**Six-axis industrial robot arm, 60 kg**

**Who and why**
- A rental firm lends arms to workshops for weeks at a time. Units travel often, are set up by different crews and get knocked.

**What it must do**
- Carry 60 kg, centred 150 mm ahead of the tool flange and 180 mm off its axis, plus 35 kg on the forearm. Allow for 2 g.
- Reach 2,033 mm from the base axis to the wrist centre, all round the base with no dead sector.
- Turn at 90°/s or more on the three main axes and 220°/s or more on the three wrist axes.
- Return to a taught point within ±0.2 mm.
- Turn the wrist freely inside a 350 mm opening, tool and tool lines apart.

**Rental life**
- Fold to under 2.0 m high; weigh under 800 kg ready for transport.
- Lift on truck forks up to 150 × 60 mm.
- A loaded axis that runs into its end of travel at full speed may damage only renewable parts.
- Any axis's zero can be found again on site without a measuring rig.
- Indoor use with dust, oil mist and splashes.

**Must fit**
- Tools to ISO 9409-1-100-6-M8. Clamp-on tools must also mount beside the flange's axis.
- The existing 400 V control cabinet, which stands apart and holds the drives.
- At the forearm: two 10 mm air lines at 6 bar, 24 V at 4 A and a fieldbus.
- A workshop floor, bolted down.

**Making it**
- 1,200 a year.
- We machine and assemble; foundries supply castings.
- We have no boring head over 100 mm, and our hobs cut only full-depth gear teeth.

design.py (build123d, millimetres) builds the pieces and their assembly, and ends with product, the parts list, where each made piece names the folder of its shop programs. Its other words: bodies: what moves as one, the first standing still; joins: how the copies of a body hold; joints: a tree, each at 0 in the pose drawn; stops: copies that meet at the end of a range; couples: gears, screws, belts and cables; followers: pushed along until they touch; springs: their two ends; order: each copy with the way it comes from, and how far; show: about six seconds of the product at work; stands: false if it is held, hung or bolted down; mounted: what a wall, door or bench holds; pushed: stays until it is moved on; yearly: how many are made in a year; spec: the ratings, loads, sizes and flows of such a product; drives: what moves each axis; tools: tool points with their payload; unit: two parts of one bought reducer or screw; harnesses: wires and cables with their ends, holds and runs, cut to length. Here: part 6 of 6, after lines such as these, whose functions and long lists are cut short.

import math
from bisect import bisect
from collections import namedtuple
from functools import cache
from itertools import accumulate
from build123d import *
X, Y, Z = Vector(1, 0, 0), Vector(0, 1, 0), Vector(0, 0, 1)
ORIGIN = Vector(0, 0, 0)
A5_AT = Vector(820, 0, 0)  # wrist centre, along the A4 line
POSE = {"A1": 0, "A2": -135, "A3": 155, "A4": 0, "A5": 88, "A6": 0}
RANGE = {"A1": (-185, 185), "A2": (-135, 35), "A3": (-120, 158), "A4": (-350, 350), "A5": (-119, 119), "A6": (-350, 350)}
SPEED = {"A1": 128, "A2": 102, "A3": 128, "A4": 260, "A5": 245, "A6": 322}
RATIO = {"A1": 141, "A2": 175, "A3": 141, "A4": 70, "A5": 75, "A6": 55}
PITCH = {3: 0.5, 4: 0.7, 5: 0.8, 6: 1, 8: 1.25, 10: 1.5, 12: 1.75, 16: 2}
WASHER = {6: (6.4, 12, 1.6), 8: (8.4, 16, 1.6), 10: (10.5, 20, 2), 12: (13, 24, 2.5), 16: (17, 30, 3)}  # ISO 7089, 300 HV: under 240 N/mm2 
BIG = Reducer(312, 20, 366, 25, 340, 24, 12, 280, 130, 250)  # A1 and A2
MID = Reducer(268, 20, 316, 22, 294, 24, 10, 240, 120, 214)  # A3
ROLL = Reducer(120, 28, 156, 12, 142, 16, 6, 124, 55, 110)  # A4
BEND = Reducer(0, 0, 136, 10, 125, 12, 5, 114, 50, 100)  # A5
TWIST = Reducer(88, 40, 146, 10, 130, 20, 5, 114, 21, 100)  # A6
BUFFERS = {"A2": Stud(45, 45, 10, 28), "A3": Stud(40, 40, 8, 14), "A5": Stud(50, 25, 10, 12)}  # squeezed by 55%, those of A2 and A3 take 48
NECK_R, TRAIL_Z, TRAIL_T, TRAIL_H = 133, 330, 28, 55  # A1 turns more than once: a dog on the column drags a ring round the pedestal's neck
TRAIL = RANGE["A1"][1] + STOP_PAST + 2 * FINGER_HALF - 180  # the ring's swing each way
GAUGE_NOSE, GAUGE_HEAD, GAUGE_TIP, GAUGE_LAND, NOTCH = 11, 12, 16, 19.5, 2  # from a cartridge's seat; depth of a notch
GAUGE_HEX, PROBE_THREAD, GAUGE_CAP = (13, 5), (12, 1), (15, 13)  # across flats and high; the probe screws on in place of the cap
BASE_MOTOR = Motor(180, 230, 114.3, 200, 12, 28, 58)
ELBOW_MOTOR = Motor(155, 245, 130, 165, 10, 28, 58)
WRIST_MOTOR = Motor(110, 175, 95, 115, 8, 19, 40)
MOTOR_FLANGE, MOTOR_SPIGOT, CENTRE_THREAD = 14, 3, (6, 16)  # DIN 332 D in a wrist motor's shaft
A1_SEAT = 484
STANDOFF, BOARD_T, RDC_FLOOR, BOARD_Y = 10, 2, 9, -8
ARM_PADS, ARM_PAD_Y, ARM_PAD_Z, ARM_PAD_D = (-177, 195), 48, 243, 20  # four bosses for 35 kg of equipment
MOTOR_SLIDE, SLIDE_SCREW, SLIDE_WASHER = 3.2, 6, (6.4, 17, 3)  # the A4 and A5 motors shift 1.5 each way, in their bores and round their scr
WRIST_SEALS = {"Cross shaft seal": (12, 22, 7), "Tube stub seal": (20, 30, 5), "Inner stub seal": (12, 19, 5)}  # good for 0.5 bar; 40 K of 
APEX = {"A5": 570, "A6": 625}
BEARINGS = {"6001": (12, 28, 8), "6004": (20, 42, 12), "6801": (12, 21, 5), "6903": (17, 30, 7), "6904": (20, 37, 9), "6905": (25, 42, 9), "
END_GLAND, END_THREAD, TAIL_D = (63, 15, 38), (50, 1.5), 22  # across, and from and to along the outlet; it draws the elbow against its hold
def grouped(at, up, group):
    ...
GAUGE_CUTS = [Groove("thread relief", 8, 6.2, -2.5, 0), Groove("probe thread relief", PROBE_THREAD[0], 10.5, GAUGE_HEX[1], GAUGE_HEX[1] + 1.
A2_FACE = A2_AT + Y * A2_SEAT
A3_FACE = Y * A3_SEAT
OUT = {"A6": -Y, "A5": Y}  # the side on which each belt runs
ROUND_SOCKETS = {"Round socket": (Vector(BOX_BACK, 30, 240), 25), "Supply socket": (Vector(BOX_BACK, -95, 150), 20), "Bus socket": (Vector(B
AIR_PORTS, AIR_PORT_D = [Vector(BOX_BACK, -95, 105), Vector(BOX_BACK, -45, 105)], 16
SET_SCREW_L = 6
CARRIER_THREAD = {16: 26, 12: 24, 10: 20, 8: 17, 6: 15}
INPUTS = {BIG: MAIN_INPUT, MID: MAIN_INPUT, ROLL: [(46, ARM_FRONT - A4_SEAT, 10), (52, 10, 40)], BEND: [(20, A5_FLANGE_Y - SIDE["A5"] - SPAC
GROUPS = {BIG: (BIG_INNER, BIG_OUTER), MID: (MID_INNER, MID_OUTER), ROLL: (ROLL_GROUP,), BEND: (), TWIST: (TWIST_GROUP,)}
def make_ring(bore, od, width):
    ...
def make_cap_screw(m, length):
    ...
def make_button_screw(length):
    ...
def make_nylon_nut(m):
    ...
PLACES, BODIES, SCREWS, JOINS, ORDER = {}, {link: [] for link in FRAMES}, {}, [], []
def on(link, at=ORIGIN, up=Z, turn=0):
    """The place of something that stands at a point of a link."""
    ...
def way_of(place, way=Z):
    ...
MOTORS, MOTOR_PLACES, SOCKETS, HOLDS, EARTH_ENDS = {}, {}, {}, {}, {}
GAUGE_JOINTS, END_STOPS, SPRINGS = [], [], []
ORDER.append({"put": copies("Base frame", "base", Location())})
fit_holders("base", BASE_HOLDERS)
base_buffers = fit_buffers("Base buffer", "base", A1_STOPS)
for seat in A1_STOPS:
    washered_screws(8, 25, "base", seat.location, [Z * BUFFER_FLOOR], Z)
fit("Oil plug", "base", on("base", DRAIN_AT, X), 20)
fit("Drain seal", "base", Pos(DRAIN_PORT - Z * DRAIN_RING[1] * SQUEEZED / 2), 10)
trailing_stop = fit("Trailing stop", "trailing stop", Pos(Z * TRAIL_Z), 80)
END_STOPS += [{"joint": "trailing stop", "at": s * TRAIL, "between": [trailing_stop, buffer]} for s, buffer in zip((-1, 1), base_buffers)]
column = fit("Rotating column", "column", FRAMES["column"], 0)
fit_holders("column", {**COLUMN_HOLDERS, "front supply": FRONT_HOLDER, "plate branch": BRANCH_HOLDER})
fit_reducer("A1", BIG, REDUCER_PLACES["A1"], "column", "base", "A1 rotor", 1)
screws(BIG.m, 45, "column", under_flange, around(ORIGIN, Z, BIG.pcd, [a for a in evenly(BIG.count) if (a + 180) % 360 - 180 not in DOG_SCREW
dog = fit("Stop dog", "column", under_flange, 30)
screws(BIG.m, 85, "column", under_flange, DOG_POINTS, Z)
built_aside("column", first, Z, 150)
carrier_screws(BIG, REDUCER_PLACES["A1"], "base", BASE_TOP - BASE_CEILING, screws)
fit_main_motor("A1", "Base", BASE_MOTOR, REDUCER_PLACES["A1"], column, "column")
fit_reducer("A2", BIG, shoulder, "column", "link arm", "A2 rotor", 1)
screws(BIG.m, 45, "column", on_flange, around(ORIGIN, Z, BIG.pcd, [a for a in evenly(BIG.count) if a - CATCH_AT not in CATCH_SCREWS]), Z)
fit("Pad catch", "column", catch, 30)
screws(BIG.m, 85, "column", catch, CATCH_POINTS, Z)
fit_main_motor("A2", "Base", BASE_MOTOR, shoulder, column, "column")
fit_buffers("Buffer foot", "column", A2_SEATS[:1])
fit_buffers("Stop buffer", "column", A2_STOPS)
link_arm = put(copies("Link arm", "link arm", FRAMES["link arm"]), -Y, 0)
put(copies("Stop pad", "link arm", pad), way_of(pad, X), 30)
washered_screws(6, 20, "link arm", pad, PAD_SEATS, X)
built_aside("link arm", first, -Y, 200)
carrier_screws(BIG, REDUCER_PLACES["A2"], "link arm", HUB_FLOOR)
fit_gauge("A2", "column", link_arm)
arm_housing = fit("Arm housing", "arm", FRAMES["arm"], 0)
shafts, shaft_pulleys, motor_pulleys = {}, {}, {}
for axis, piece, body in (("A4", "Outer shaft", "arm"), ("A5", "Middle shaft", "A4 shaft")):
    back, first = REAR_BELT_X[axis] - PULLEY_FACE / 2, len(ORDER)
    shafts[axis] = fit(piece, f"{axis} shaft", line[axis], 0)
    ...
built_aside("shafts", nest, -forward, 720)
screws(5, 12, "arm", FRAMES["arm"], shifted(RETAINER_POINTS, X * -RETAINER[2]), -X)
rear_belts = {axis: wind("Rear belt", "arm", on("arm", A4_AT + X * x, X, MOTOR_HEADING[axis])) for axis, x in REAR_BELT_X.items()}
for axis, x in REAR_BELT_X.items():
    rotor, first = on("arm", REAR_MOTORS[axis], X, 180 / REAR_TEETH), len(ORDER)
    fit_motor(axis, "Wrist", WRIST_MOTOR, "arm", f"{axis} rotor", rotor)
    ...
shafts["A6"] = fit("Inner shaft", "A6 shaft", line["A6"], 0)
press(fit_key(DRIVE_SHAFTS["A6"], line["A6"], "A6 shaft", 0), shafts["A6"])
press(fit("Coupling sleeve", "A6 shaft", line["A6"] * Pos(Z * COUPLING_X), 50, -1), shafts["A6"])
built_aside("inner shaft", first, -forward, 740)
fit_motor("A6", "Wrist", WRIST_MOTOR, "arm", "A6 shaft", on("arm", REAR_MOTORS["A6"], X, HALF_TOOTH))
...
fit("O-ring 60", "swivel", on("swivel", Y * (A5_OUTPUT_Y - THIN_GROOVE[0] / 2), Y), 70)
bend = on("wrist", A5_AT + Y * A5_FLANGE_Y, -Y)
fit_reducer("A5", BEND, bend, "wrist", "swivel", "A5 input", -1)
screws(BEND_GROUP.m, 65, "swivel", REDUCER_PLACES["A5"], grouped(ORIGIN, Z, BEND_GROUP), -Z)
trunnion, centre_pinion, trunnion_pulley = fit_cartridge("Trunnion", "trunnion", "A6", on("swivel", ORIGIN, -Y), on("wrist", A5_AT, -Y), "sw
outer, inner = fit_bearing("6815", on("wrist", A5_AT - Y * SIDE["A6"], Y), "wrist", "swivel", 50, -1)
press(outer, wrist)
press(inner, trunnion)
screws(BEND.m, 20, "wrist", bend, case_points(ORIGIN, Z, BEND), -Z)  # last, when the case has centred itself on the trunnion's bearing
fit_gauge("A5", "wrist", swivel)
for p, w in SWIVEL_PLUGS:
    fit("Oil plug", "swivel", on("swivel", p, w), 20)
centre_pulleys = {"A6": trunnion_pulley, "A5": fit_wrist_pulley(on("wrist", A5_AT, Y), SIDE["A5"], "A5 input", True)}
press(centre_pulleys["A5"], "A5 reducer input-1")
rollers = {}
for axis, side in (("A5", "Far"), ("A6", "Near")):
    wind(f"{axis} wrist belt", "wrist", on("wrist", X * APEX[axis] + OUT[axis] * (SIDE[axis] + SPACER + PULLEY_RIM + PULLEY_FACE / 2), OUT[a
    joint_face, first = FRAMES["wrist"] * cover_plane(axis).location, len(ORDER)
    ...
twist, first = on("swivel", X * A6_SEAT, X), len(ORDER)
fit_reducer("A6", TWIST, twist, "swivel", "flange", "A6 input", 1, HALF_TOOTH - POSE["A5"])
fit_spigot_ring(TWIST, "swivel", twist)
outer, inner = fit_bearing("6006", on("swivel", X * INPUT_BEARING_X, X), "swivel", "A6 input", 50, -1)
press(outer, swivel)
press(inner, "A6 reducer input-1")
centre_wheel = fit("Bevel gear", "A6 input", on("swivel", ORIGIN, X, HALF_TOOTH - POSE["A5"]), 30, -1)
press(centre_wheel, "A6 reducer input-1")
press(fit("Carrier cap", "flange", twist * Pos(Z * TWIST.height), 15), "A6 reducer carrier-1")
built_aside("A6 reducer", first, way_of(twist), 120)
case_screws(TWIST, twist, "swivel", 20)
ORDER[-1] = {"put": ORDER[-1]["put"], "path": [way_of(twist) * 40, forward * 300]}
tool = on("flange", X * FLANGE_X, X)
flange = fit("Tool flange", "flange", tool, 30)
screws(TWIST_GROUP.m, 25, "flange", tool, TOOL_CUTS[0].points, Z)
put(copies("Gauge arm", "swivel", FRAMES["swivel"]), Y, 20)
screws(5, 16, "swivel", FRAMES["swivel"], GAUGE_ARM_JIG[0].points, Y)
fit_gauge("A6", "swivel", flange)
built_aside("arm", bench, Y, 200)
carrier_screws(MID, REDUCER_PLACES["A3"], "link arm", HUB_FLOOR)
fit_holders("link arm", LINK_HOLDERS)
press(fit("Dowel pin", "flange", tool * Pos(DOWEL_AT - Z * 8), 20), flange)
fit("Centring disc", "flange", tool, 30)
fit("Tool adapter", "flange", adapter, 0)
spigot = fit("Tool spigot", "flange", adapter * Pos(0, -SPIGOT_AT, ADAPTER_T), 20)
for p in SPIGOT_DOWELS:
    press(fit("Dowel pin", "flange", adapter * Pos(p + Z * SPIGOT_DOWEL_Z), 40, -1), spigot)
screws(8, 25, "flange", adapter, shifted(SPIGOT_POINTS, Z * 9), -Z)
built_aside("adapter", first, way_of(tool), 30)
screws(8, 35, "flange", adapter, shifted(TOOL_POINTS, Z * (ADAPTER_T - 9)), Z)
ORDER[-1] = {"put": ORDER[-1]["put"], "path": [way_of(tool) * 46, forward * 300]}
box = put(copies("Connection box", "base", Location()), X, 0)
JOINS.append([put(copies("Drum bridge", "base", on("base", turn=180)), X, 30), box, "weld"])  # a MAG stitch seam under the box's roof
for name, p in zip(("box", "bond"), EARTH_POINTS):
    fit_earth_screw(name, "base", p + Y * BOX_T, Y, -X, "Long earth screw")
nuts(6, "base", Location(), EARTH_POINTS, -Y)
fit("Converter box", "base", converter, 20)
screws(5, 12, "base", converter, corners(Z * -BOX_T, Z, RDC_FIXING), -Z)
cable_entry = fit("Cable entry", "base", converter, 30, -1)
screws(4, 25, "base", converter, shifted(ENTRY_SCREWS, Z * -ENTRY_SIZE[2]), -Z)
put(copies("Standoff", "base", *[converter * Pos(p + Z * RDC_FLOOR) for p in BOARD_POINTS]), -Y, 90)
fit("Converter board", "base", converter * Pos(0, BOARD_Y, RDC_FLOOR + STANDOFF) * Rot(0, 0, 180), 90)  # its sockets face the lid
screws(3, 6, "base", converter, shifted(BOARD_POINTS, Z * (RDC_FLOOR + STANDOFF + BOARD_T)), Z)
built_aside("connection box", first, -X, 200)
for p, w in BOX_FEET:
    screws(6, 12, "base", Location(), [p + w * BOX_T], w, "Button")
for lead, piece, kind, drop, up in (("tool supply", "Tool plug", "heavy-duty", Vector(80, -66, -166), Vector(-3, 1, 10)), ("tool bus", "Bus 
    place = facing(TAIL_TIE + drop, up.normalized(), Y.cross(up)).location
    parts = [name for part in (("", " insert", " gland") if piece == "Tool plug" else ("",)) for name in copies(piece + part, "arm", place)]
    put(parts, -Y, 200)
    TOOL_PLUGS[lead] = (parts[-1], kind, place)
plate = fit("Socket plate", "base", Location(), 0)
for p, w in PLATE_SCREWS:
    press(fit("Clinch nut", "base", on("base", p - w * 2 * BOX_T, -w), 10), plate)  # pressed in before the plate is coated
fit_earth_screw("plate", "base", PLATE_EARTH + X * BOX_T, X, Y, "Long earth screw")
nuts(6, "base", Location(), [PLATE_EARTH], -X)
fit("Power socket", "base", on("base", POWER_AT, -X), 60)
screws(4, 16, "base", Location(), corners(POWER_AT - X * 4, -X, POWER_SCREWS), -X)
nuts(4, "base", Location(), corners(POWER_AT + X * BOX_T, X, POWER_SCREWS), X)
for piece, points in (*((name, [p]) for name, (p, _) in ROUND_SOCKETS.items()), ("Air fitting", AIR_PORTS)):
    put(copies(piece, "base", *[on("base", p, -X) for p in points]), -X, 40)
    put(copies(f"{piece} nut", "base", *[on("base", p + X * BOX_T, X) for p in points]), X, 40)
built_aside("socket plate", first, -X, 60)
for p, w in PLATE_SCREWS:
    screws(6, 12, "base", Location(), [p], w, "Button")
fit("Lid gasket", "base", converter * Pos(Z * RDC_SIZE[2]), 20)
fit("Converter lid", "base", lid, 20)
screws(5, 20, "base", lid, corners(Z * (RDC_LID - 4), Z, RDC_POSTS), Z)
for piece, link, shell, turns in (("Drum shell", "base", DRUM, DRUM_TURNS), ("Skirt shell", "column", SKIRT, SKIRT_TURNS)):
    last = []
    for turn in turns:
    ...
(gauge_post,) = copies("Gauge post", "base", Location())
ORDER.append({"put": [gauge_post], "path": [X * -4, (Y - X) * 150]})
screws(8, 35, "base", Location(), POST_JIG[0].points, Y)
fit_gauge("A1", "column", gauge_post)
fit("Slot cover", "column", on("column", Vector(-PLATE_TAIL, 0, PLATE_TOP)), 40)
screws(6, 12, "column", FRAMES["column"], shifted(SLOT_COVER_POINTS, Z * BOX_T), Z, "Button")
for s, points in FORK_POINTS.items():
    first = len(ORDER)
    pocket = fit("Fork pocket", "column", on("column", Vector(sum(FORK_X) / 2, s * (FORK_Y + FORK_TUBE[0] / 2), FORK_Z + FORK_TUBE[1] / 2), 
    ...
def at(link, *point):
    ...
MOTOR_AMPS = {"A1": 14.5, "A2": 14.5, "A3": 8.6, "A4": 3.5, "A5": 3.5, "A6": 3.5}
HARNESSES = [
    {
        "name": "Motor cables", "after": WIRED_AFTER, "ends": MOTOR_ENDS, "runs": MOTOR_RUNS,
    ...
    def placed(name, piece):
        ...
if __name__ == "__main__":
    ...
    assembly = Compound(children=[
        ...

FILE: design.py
        *placed("Washer M12", make_ring(*WASHER[12])),  # Washer M12
        *placed("Washer M16", make_ring(*WASHER[16])),  # Washer M16
        *placed("Motor washer", make_ring(*SLIDE_WASHER)),  # Motor washer
        *placed("Cap screw M6x16", make_cap_screw(6, 16)),  # Cap screw M6x16
        *placed("Cap screw M12x45", make_cap_screw(12, 45)),  # Cap screw M12x45
        *placed("Cap screw M16x55", make_cap_screw(16, 55)),  # Cap screw M16x55
        *placed("Cap screw M10x50", make_cap_screw(10, 50)),  # Cap screw M10x50
        *placed("Cap screw M12x30", make_cap_screw(12, 30)),  # Cap screw M12x30
        *placed("Cap screw M8x25", make_cap_screw(8, 25)),  # Cap screw M8x25
        *placed("Cap screw M10x40", make_cap_screw(10, 40)),  # Cap screw M10x40
        *placed("Cap screw M10x30", make_cap_screw(10, 30)),  # Cap screw M10x30
        *placed("Button screw M6x6", make_button_screw(6)),  # Button screw M6x6
        *placed("Button screw M6x12", make_button_screw(12)),  # Button screw M6x12
        *placed("Cap screw M6x20", make_cap_screw(6, 20)),  # Cap screw M6x20
        *placed("Nylon nut M6", make_nylon_nut(6)),  # Nylon nut M6
        *placed("Cap screw M6x80", make_cap_screw(6, 80)),  # Cap screw M6x80
        *placed("Cap screw M8x30", make_cap_screw(8, 30)),  # Cap screw M8x30
        *placed("Cap screw M4x16", make_cap_screw(4, 16)),  # Cap screw M4x16
        *placed("Cap screw M5x20", make_cap_screw(5, 20)),  # Cap screw M5x20
        *placed("Cap screw M6x65", make_cap_screw(6, 65)),  # Cap screw M6x65
        *placed("Cap screw M4x30", make_cap_screw(4, 30)),  # Cap screw M4x30
        *placed("Button screw M6x30", make_button_screw(30)),  # Button screw M6x30
        *placed("Cap screw M5x25", make_cap_screw(5, 25)),  # Cap screw M5x25
        *placed("Cap screw M6x25", make_cap_screw(6, 25)),  # Cap screw M6x25
        *placed("Cap screw M8x35", make_cap_screw(8, 35)),  # Cap screw M8x35
        *placed("Nylon nut M4", make_nylon_nut(4)),  # Nylon nut M4
        *placed("Cap screw M3x6", make_cap_screw(3, 6)),  # Cap screw M3x6
        *placed("Cap screw M16x35", make_cap_screw(16, 35)),  # Cap screw M16x35
        *placed("Cap screw M12x85", make_cap_screw(12, 85)),  # Cap screw M12x85
        *placed("Cap screw M12x55", make_cap_screw(12, 55)),  # Cap screw M12x55
        *placed("Cap screw M6x40", make_cap_screw(6, 40)),  # Cap screw M6x40
        *placed("Cap screw M6x30", make_cap_screw(6, 30)),  # Cap screw M6x30
        *placed("Cap screw M5x16", make_cap_screw(5, 16)),  # Cap screw M5x16
        *placed("Cap screw M5x12", make_cap_screw(5, 12)),  # Cap screw M5x12
        *placed("Cap screw M4x25", make_cap_screw(4, 25)),  # Cap screw M4x25
    ])

ORANGE, BLACK = "#ee7418 paint", "#1b1c1f paint"
PAINTED_OVER = ("M12x45", "M10x40", "M16x55", "M12x55", "M10x50")  # the screws of the main joints


def thread(male, d, start, end, pitch=None):
    return {"male": male, "d": d, "pitch": pitch or PITCH[d], "from": start, "to": end}


def made(name, material, finish, **more):
    return {name: {"folder": name.lower().replace(" ", "_"), "material": material, "finish": finish, **more}}


def bought(name, unit, material, finish, grams, **more):
    return {name: {"bought": unit, "material": material, "finish": finish, "grams": grams, **more}}


def bearing_pieces(size, grams, more=""):
    unit = f"sealed ball bearing {size}-2RS, {' x '.join(map(str, BEARINGS[size]))}{more}"
    return {name: entry for ring, share in (("outer", 0.68), ("inner", 0.32)) for name, entry in bought(f"Bearing {size} {ring}", unit, "bearing steel", "ground steel", round(share * grams)).items()}


def reducer_pieces(axis, reducer, rated, kg):
    unit = f"cycloidal reducer {reducer.od}, {RATIO[axis]} to 1, {rated} N m, with output bearings" + ("" if reducer in (BIG, MID) else ", sealed and greased for life")
    taps = [thread(False, g.m, p, p - Z * CARRIER_THREAD[g.m]) for g in GROUPS[reducer] for p in grouped(Z * reducer.height, Z, g)]
    pieces = bought(f"{axis} reducer case", unit, "alloy steel", ORANGE, 300 * kg) | bought(f"{axis} reducer carrier", unit, "alloy steel", "bright steel", 620 * kg, threads=taps)
    pieces |= bought(f"{axis} reducer input", unit, "alloy steel", "ground steel", round(sum(d * d * (high - low) for d, low, high in INPUTS[reducer]) / (440 if reducer == ROLL else 200), -1))
    if reducer in (BIG, MID):
        pieces |= bought(f"{axis} main bearing", unit, "bearing steel", "ground steel", 25 * kg) | bought(f"{axis} output seal", unit, "rubber FKM", "black rubber", 90)
    return pieces


def motor_pieces(size, motor, kw, torque, amps, peak, brake, kg):
    """Their windings give 115 V or less at 1000 rpm, and so reach 3000 rpm on 400 V; rated torque is that of standstill and slow moves."""
    unit = f"AC servo motor {motor.side}, 400 V {kw} kW at 3000 rpm, {torque} N m and {amps} A at standstill, {peak} N m peak, with 24 V {brake} N m spring brake, resolver and PTC thermal protector"
    parts = (("housing", "aluminium", BLACK, 240 * kg), ("rotor", "steel", "bright steel", 250 * kg), ("stator", "electrical steel", "copper", 340 * kg), ("brake", "steel", "zinc steel", 140 * kg), ("resolver", "electrical steel", "bright steel", 150), ("socket", "zinc", BLACK, 70))
    pieces = {name: entry for part, material, finish, grams in parts for name, entry in bought(f"{size} motor {part}", unit, material, finish, grams).items()}
    if motor == WRIST_MOTOR:
        pieces[f"{size} motor rotor"]["threads"] = [thread(False, CENTRE_THREAD[0], Z * motor.reach, Z * (motor.reach - CENTRE_THREAD[1]))]
    return pieces


def buffer_piece(name, axis, grams):
    d, length, m, stud = BUFFERS[axis]
    return bought(name, f"polyurethane stop buffer {d} x {length}, 95 Shore A, on a steel plate with M{m} stud", "TPU", "black rubber", grams, threads=[thread(True, m, ORIGIN, Z * -stud)])


def socket_pieces(name, size, poles, grams):
    d = ROUND_SOCKETS[name][1]
    socket = bought(name, f"{size} bulkhead socket, {poles} poles, M{d}x1.5, with IP67 back shell and screen gland", "brass", "nickel", grams, threads=[thread(True, d, ORIGIN, Z * -14, 1.5)])
    return socket | bought(f"{name} nut", f"lock nut M{d}x1.5", "brass", "nickel", round(0.55 * d), threads=[thread(False, d, ORIGIN, Z * 5, 1.5)])


def hinge(name, link, body, place, **more):
    return {"name": name, "type": "hinge", "on": link, "moves": body, "at": place.position, "axis": way_of(place), **more}


def axis_joint(axis, link, body, place):
    return hinge(axis, link, body, place, range=[end - POSE[axis] for end in RANGE[axis]])


def move(seconds, *angles):
    return {"move": {axis: angle - POSE[axis] for axis, angle in zip(POSE, angles)}, "seconds": seconds}


LOAD_AT = (tool * Pos(180, 0, 150)).position
LOADS = [{"on": "Tool flange-1", "newtons": 1200, "way": -Z, "at": LOAD_AT}, {"on": "Arm housing-1", "newtons": 700, "way": -Z, "at": at("arm", ARM_PADS[1], 0, ARM_PAD_Z)}]  # 60 kg and 35 kg at 2 g
INPUT_JOINTS = {"A1": "A1 rotor", "A2": "A2 rotor", "A3": "A3 rotor", "A4": "A4 shaft", "A5": "A5 input", "A6": "A6 input"}
TORQUES = {"A1": (3200, 7000), "A2": (4000, 8000), "A3": (1900, 4000), "A4": (260, 520), "A5": (260, 520), "A6": (140, 280)}  # motor x ratio x 0.85, or the reducer's rating if less

product = {
    "name": "Six-axis industrial robot arm, 60 kg",
    "yearly": 1200,
    "pieces": {
        **made("Base frame", "ductile iron", ORANGE),
        **made("Rotating column", "ductile iron", ORANGE),
        **made("Link arm", "aluminium A356", ORANGE),
        **made("Arm housing", "aluminium A356", ORANGE),
        **made("Wrist root", "aluminium 6061-T6", ORANGE),
        **made("Root ring", "aluminium 6061-T6", ORANGE),
        **made("Wrist body", "aluminium A356", ORANGE),
        **made("Near cover", "aluminium A356", ORANGE),
        **made("Far cover", "aluminium A356", ORANGE),
        **made("Near gasket", "rubber NBR", "black rubber"),
        **made("Far gasket", "rubber NBR", "black rubber"),
        **made("Cap gasket", "rubber NBR", "black rubber"),
        **made("Fork cap", "aluminium 6063-T6", ORANGE),
        **made("Swivel housing", "aluminium A356", ORANGE),
        **made("Tool flange", "alloy steel 42CrMo4", "blackened steel"),
        **made("Centring disc", "steel C45", "blackened steel"),
        **made("Tool adapter", "steel C45", "blackened steel"),
        **made("Tool spigot", "steel C45", "blackened steel"),
        **made("Drum shell", "steel DC01", BLACK),
        **made("Drum liner", "ABS", "black plastic"),
        **made("Skirt shell", "steel DC01", BLACK),
        **made("Drum strap", "mild steel S235", BLACK),
        **made("Drum bridge", "mild steel S235", BLACK),
        **made("Skirt strap", "mild steel S235", BLACK),
        **made("Connection box", "steel DC01", BLACK),
        **made("Socket plate", "steel DC01", BLACK),
        **made("Converter box", "aluminium A356", BLACK),
        **made("Converter lid", "aluminium A356", BLACK),
        **made("Lid gasket", "rubber NBR", "black rubber"),
        **made("Converter board", "FR4", "green"),
        **made("Slot cover", "steel DC01", "zinc steel"),
        **made("Hose bracket", "mild steel S235", BLACK),
        **made("Fork pocket", "structural steel S355", "zinc steel"),
        **made("Fork plate", "structural steel S355", "zinc steel"),
        **made("Fork end plate", "structural steel S355", "zinc steel"),
        **made("Trailing stop", "alloy steel 42CrMo4", ORANGE),
        **made("Stop dog", "alloy steel 42CrMo4", ORANGE),
        **made("Base buffer", "TPU", "black rubber"),
        **made("Stop pad", "TPU", "black rubber"),
        **made("Pad catch", "steel C45", ORANGE),
        **made("Buffer foot", "steel C45", "blackened steel"),
        **made("Gauge cartridge", "stainless steel 303", "stainless steel", threads=[thread(True, 8, Z * GAUGE_CUTS[0].low, Z * -GAUGE_NOSE), thread(True, PROBE_THREAD[0], Z * GAUGE_CUTS[1].high, Z * GAUGE_HEAD, PROBE_THREAD[1])]),
        **made("Gauge pin", "stainless steel 420", "ground steel"),
        **made("Gauge spring", "stainless steel 304", "stainless steel"),
        **made("Gauge post", "mild steel S235", BLACK),
        **made("Gauge arm", "mild steel S235", "zinc steel"),
        **made("Bearing retainer", "steel DC01", "zinc steel"),
        **made("Outer shaft", "alloy steel 42CrMo4", "ground steel"),
        **made("Middle shaft", "alloy steel 42CrMo4", "ground steel"),
        **made("Inner shaft", "alloy steel 42CrMo4", "ground steel"),
        **made("Tube stub", "alloy steel 42CrMo4", "ground steel"),
        **made("Inner stub", "alloy steel 42CrMo4", "ground steel"),
        **made("Plug sleeve", "steel C45", "bright steel"),
        **made("Input cartridge", "steel C45", "bright steel"),
        **made("Short cross shaft", "alloy steel 42CrMo4", "ground steel"),
        **made("Long cross shaft", "alloy steel 42CrMo4", "ground steel"),
        **made("Coupling sleeve", "steel C45", "bright steel"),
        **made("Wrist pulley", "aluminium 7075-T6", "aluminium"),
        **made("A4 motor pulley", "aluminium 7075-T6", "aluminium"),
        **made("A5 motor pulley", "aluminium 7075-T6", "aluminium"),
        **made("A4 shaft pulley", "steel C45", "blackened steel"),
        **made("A5 shaft pulley", "steel C45", "blackened steel"),
        **made("Bevel gear", "case-hardening steel 16MnCr5", "ground steel"),
        **made("Tube bevel gear", "case-hardening steel 16MnCr5", "ground steel"),
        **made("Short cartridge", "steel C45", "bright steel"),
        **made("Long cartridge", "steel C45", "bright steel"),
        **made("Belt eccentric", "steel C45", "bright steel"),
        **made("Trunnion", "steel C45", "bright steel"),
        **reducer_pieces("A1", BIG, 4400, 58),
        **reducer_pieces("A2", BIG, 4400, 58),
        **reducer_pieces("A3", MID, 2450, 40),
        **reducer_pieces("A4", ROLL, 260, 6),
        **reducer_pieces("A5", BEND, 260, 3.6),
        **reducer_pieces("A6", TWIST, 140, 4.2),
        **motor_pieces("Base", BASE_MOTOR, 4.9, 27, MOTOR_AMPS["A1"], 60, 36, 24),
        **motor_pieces("Elbow", ELBOW_MOTOR, 3.3, 16, MOTOR_AMPS["A3"], 36, 22, 17),
        **motor_pieces("Wrist", WRIST_MOTOR, 1.3, 6, MOTOR_AMPS["A4"], 12, 7, 6),
        **bearing_pieces("6001", 22),
        **bearing_pieces("6004", 69),
        **bearing_pieces("6006", 116),
        **bearing_pieces("6801", 6),
        **bearing_pieces("6903", 18),
        **bearing_pieces("6904", 37),
        **bearing_pieces("6905", 42),
        **bearing_pieces("6907", 75),
        **bearing_pieces("6815", 150, ", clearance C3"),
        **{name: entry for part in ("seat", "runner") for name, entry in bought(f"Thrust bearing {part}", "axial deep-groove bearing 12 x 26 x 9, 10 kN", "bearing steel", "ground steel", 11).items()},
        **bought("Needle bearing", "drawn cup needle bearing HK1210, 12 x 16 x 10", "bearing steel", "ground steel", 4.6),
        **bought("Spacer ring", "ground spacer ring 12 x 16 x 4", "steel", "ground steel", 2.7),
        **bought("Long spacer ring", "ground spacer ring 12 x 16 x 6", "steel", "ground steel", 4),
        **bought("Pinion spacer", "ground spacer ring 12 x 20 x 18", "steel", "ground steel", 28),
        **bought("Tube spacer", "ground spacer ring 20 x 25 x 3", "steel", "ground steel", 4),
        **bought("Circlip 35", "shaft circlip DIN 471 35 x 1.5, groove 33 x 1.6", "spring steel", "blackened steel", 4.1),
        **bought("Circlip 25", "shaft circlip DIN 471 25 x 1.2, groove 23.9 x 1.3", "spring steel", "blackened steel", 1.8),
        **bought("Circlip 42", "bore circlip DIN 472 42 x 1.75, groove 44.5 x 1.85", "spring steel", "blackened steel", 5.4),
        **bought("Parallel key", "parallel key DIN6885 A 4 x 4 x 10, steel C45", "steel C45", "bright steel", 1.2),
        **bought("Rear belt", "timing belt high-torque round-tooth 5 mm, glass cord, 14 wide, endless, 475 long, 95 teeth", "rubber", "black rubber", 23, flexible=True),
        **bought("A5 wrist belt", "timing belt high-torque round-tooth 5 mm, glass cord, 14 wide, endless, 675 long, 135 teeth", "rubber", "black rubber", 33, flexible=True),
        **bought("A6 wrist belt", "timing belt high-torque round-tooth 5 mm, glass cord, 14 wide, endless, 565 long, 113 teeth", "rubber", "black rubber", 28, flexible=True),
        **bought("Input seal", "rotary shaft seal 45 x 62 x 8, type A, fkm", "rubber FKM", "black rubber", 25),
        **{name: entry for (piece, size), grams in zip(WRIST_SEALS.items(), (4, 5, 2)) for name, entry in bought(piece, f"rotary shaft seal {' x '.join(map(str, size))}, type A, fkm", "rubber FKM", "black rubber", grams).items()},
        **bought("O-ring 306", "O-ring 306 x 3, NBR", "rubber NBR", "black rubber", 8),
        **bought("O-ring 262", "O-ring 262 x 3, NBR", "rubber NBR", "black rubber", 7),
        **bought("O-ring 82", "O-ring 82 x 3, NBR", "rubber NBR", "black rubber", 2.3),
        **bought("O-ring 60", "O-ring 60 x 2, NBR", "rubber NBR", "black rubber", 0.7),
        **bought("O-ring 52", "O-ring 52 x 2, NBR", "rubber NBR", "black rubber", 0.6),
        **bought("Drain seal", "O-ring 8 x 2, NBR", "rubber NBR", "black rubber", 0.1),
        **bought("Oil plug", "screw plug DIN908 M12x1.5, steel, hexagon socket 6, with captive seal", "steel", "zinc steel", 14, threads=[thread(True, 12, ORIGIN, Z * -12, 1.5)]),
        **bought("Sight cap", "sealing cap for a 44 hole", "rubber NBR", "black rubber", 8),
        **bought("Cover plug", "sealing cap for a 34 hole", "rubber NBR", "#ee7418 plastic", 4),
        **bought("Carrier cap", "sealing cap for a 20 hole", "rubber NBR", "black rubber", 2),
        **buffer_piece("Stop buffer", "A2", 120),
        **buffer_piece("Elbow buffer", "A3", 85),
        **buffer_piece("Wrist buffer", "A5", 95),
        **bought("Heavy hose holder", "heavy-duty conduit clamp NW 42 with latch and foot", "PA6-GF30", "black plastic", 190),
        **bought("Gauge cap", "slotted screw cap M12x1, 15 x 13", "PA6", "black plastic", 1.2, threads=[thread(False, PROBE_THREAD[0], ORIGIN, Z * (GAUGE_CAP[1] - 2.5), PROBE_THREAD[1])]),
        **bought("Small hose holder", "hinged conduit holder NW 29", "PA6-GF30", "black plastic", 50),
        **bought("Wide hose holder", "hinged conduit holder NW 42", "PA6-GF30", "black plastic", 80),
        **bought("Sliding hose holder", "hinged conduit holder NW 70", "PA6-GF30", "black plastic", 120),
        **bought("Conduit elbow", "90 degree conduit elbow NW 42, M50x1.5", "PA6", "black plastic", 130, threads=[thread(True, END_THREAD[0], X * 15, X * 28, END_THREAD[1])]),
        **bought("End gland", "M50x1.5 gland nut with a sealing insert for four lines", "PA6", "#8b8d90 plastic", 45, threads=[thread(False, END_THREAD[0], X * END_GLAND[1], X * (END_GLAND[2] - 9), END_THREAD[1])]),
        **bought("Conduit gland", "split conduit gland NW 29 for a 55 hole", "PA6", "black plastic", 25),
        **{name: entry for part, material, finish, grams in (("", "aluminium", "#8b8d90 paint", 190), (" insert", "PC", "#d9d8cf plastic", 70), (" gland", "brass", "nickel", 30)) for name, entry in bought(f"Tool plug{part}", "heavy-duty hood plug 16 B, side entry, with 16-pole socket insert and cable gland", material, finish, grams).items()},
        **bought("Bus plug", "round fieldbus plug, 4 poles", "PA6", "dark grey plastic", 30),
        **bought("Standoff", "brass board pillar M3, 10 high, with a stud of 6", "brass", "brass", 2, threads=[thread(True, 3, ORIGIN, Z * -6), thread(False, 3, Z * STANDOFF, Z * 3)]),
        **bought("Power socket", "heavy-duty bulkhead connector 24 B, 690 V, six modules of 3 x 40 A and 4 x 10 A, earth bar, IP65 back shell with screen glands", "aluminium", "grey paint", 620),
        **bought("Cable entry", "split cable entry plate for seven screened cables, with screen contacts and gasket, IP65", "aluminium", "aluminium", 110),
        **socket_pieces("Round socket", "M23", 12, 90),
        **socket_pieces("Supply socket", "M17", 5, 55),
        **socket_pieces("Bus socket", "M12", 4, 30),
        **bought("Air fitting", "push-in bulkhead fitting for 10 hose, M16x1", "brass", "nickel", 30, threads=[thread(True, AIR_PORT_D, ORIGIN, Z * -14, 1)]),
        **bought("Air fitting nut", "lock nut M16x1", "brass", "nickel", 9, threads=[thread(False, AIR_PORT_D, ORIGIN, Z * 5, 1)]),
        **bought("Earth lock washer", "serrated lock washer DIN6798 A 6.4", "spring steel", "zinc steel", 0.4),
        "Earth screw": {"bought": "ISO7380 M6x10", "finish": "zinc steel"},
        "Long earth screw": {"bought": "ISO7380 M6x12", "finish": "zinc steel"},
        "Clinch nut": {"bought": "CLINCH M6"},
        "Key hole plug": {"bought": "ISO4026 M10x10", "finish": ORANGE},
        "Set screw": {"bought": f"ISO4026 M4x{SET_SCREW_L}"},
        "Dowel pin": {"bought": "ISO2338 8x30"},
        **bought("Diamond pin", "hardened diamond locating pin 10 x 30, press-fit shank", "steel", "ground steel", 15),
        **bought("Small diamond pin", "hardened diamond locating pin 8 x 30, press-fit shank", "steel", "ground steel", 9.3),
        "Gauge clip": {"bought": "DIN6799 2.3"},
        **{f"Washer M{m}": {"bought": f"ISO7089 M{m}", "finish": ORANGE if m > 8 else "zinc steel"} for m in WASHER},
        **bought("Motor washer", "thick washer DIN7349 6.4 x 17 x 3", "steel", "zinc steel", 4.6),
        **{piece: {"bought": size, **({"finish": ORANGE} if size[8:] in PAINTED_OVER else {"finish": "zinc steel"} if "7380" in size else {})} for piece, size in SCREWS.items()},
    },
    "bodies": BODIES,
    "joins": JOINS,

    "joints": [  # the controller also bars the poses in which the folded wrist would meet the column
        axis_joint("A1", "base", "column", on("base", Z * A1_SEAT)),
        axis_joint("A2", "column", "link arm", on("column", A2_FACE, Y)),
        axis_joint("A3", "link arm", "arm", on("arm", A3_FACE, Y)),
        axis_joint("A4", "arm", "wrist", root),
        axis_joint("A5", "wrist", "swivel", on("wrist", A5_AT, Y)),
        axis_joint("A6", "swivel", "flange", twist),
        hinge("A1 rotor", "column", "A1 rotor", MOTOR_PLACES["A1"]),
        hinge("A2 rotor", "column", "A2 rotor", MOTOR_PLACES["A2"]),
        *(hinge(f"{a} rotor", "arm", f"{a} rotor", MOTOR_PLACES[a]) for a in ("A3", "A4", "A5")),
        hinge("A4 shaft", "arm", "A4 shaft", root),
        hinge("A5 shaft", "wrist", "A5 shaft", root),
        hinge("A6 shaft", "wrist", "A6 shaft", root),
        *(hinge(f"{a} cross shaft", "wrist", f"{a} cross shaft", on("wrist", X * APEX[a], OUT[a])) for a in APEX),
        *(hinge(f"{a} roller", "wrist", f"{a} roller", post) for a, (post, _) in rollers.items()),
        hinge("A5 input", "wrist", "A5 input", bend),
        hinge("A6 centre shaft", "swivel", "A6 centre shaft", bend),
        hinge("A6 input", "swivel", "A6 input", twist),
        hinge("trailing stop", "base", "trailing stop", on("base", Z * TRAIL_Z), range=[-TRAIL, TRAIL]),
        *GAUGE_JOINTS,
    ],
    "stops": END_STOPS,
    "followers": [{"joint": "trailing stop", "between": [trailing_stop, dog], "pushed": True}],
    "springs": SPRINGS,
    "couples": [
        *({"follows": joint, "drive": a, "ratio": RATIO[a] * (-1 if a in ("A2", "A5") else 1), "between": [f"{a} reducer input-1", f"{a} reducer carrier-1"], "unit": True} for a, joint in INPUT_JOINTS.items()),
        {"follows": "A6 centre shaft", "drive": "A6 input", "ratio": -1, "between": [centre_pinion, centre_wheel]},
        *({"follows": f"{a} cross shaft", "drive": joint, "between": [cross_pulleys[a], centre_pulleys[a]], "belt": f"{a} wrist belt-1"} for a, joint in (("A5", "A5 input"), ("A6", "A6 centre shaft"))),
        *({"follows": f"{a} roller", "drive": f"{a} cross shaft", "between": [ring, cross_pulleys[a]], "belt": f"{a} wrist belt-1", "crossed": True} for a, (_, ring) in rollers.items()),  # it runs on the back of an open belt
        *({"follows": f"{a} shaft", "drive": f"{a} cross shaft", "ratio": 1, "between": [pinions[a], wheels[a]]} for a in APEX),
        *({"follows": f"{a} rotor", "drive": f"{a} shaft", "between": [motor_pulleys[a], shaft_pulleys[a]], "belt": belt} for a, belt in rear_belts.items()),
    ],
    "drives": [{"joint": a, "by": MOTORS[a], "rated": TORQUES[a][0], "peak": TORQUES[a][1], "speed": SPEED[a], "brake": True, **({"with": "A4"} if a in APEX else {})} for a in POSE],  # the A6 motor also turns with A5
    "tools": [{"on": "Tool flange-1", "at": LOAD_AT, "payload_kg": 60}],  # at the rated load's centre
    "harnesses": HARNESSES,
    "order": ORDER,
    "show": [
        move(1.4, 0, -90, 90, 0, 0, 0),
        move(1.3, -60, -35, 75, 0, 50, -90),
        move(0.9, -30, -80, 70, 0, 100, 0),
        move(1.8, 130, -50, 40, 180, -80, 270),
        move(1.8, *POSE.values()),
    ],
    "stands": False,
    "mounted": ["Base frame-1"],
    "spec": {"grams": 700000, "volts": 400, "loads": LOADS, "mates": [["Tool flange-1", "PCD 100"]]},  # 665 kg, and 35 kg of fork pockets and adapter
}
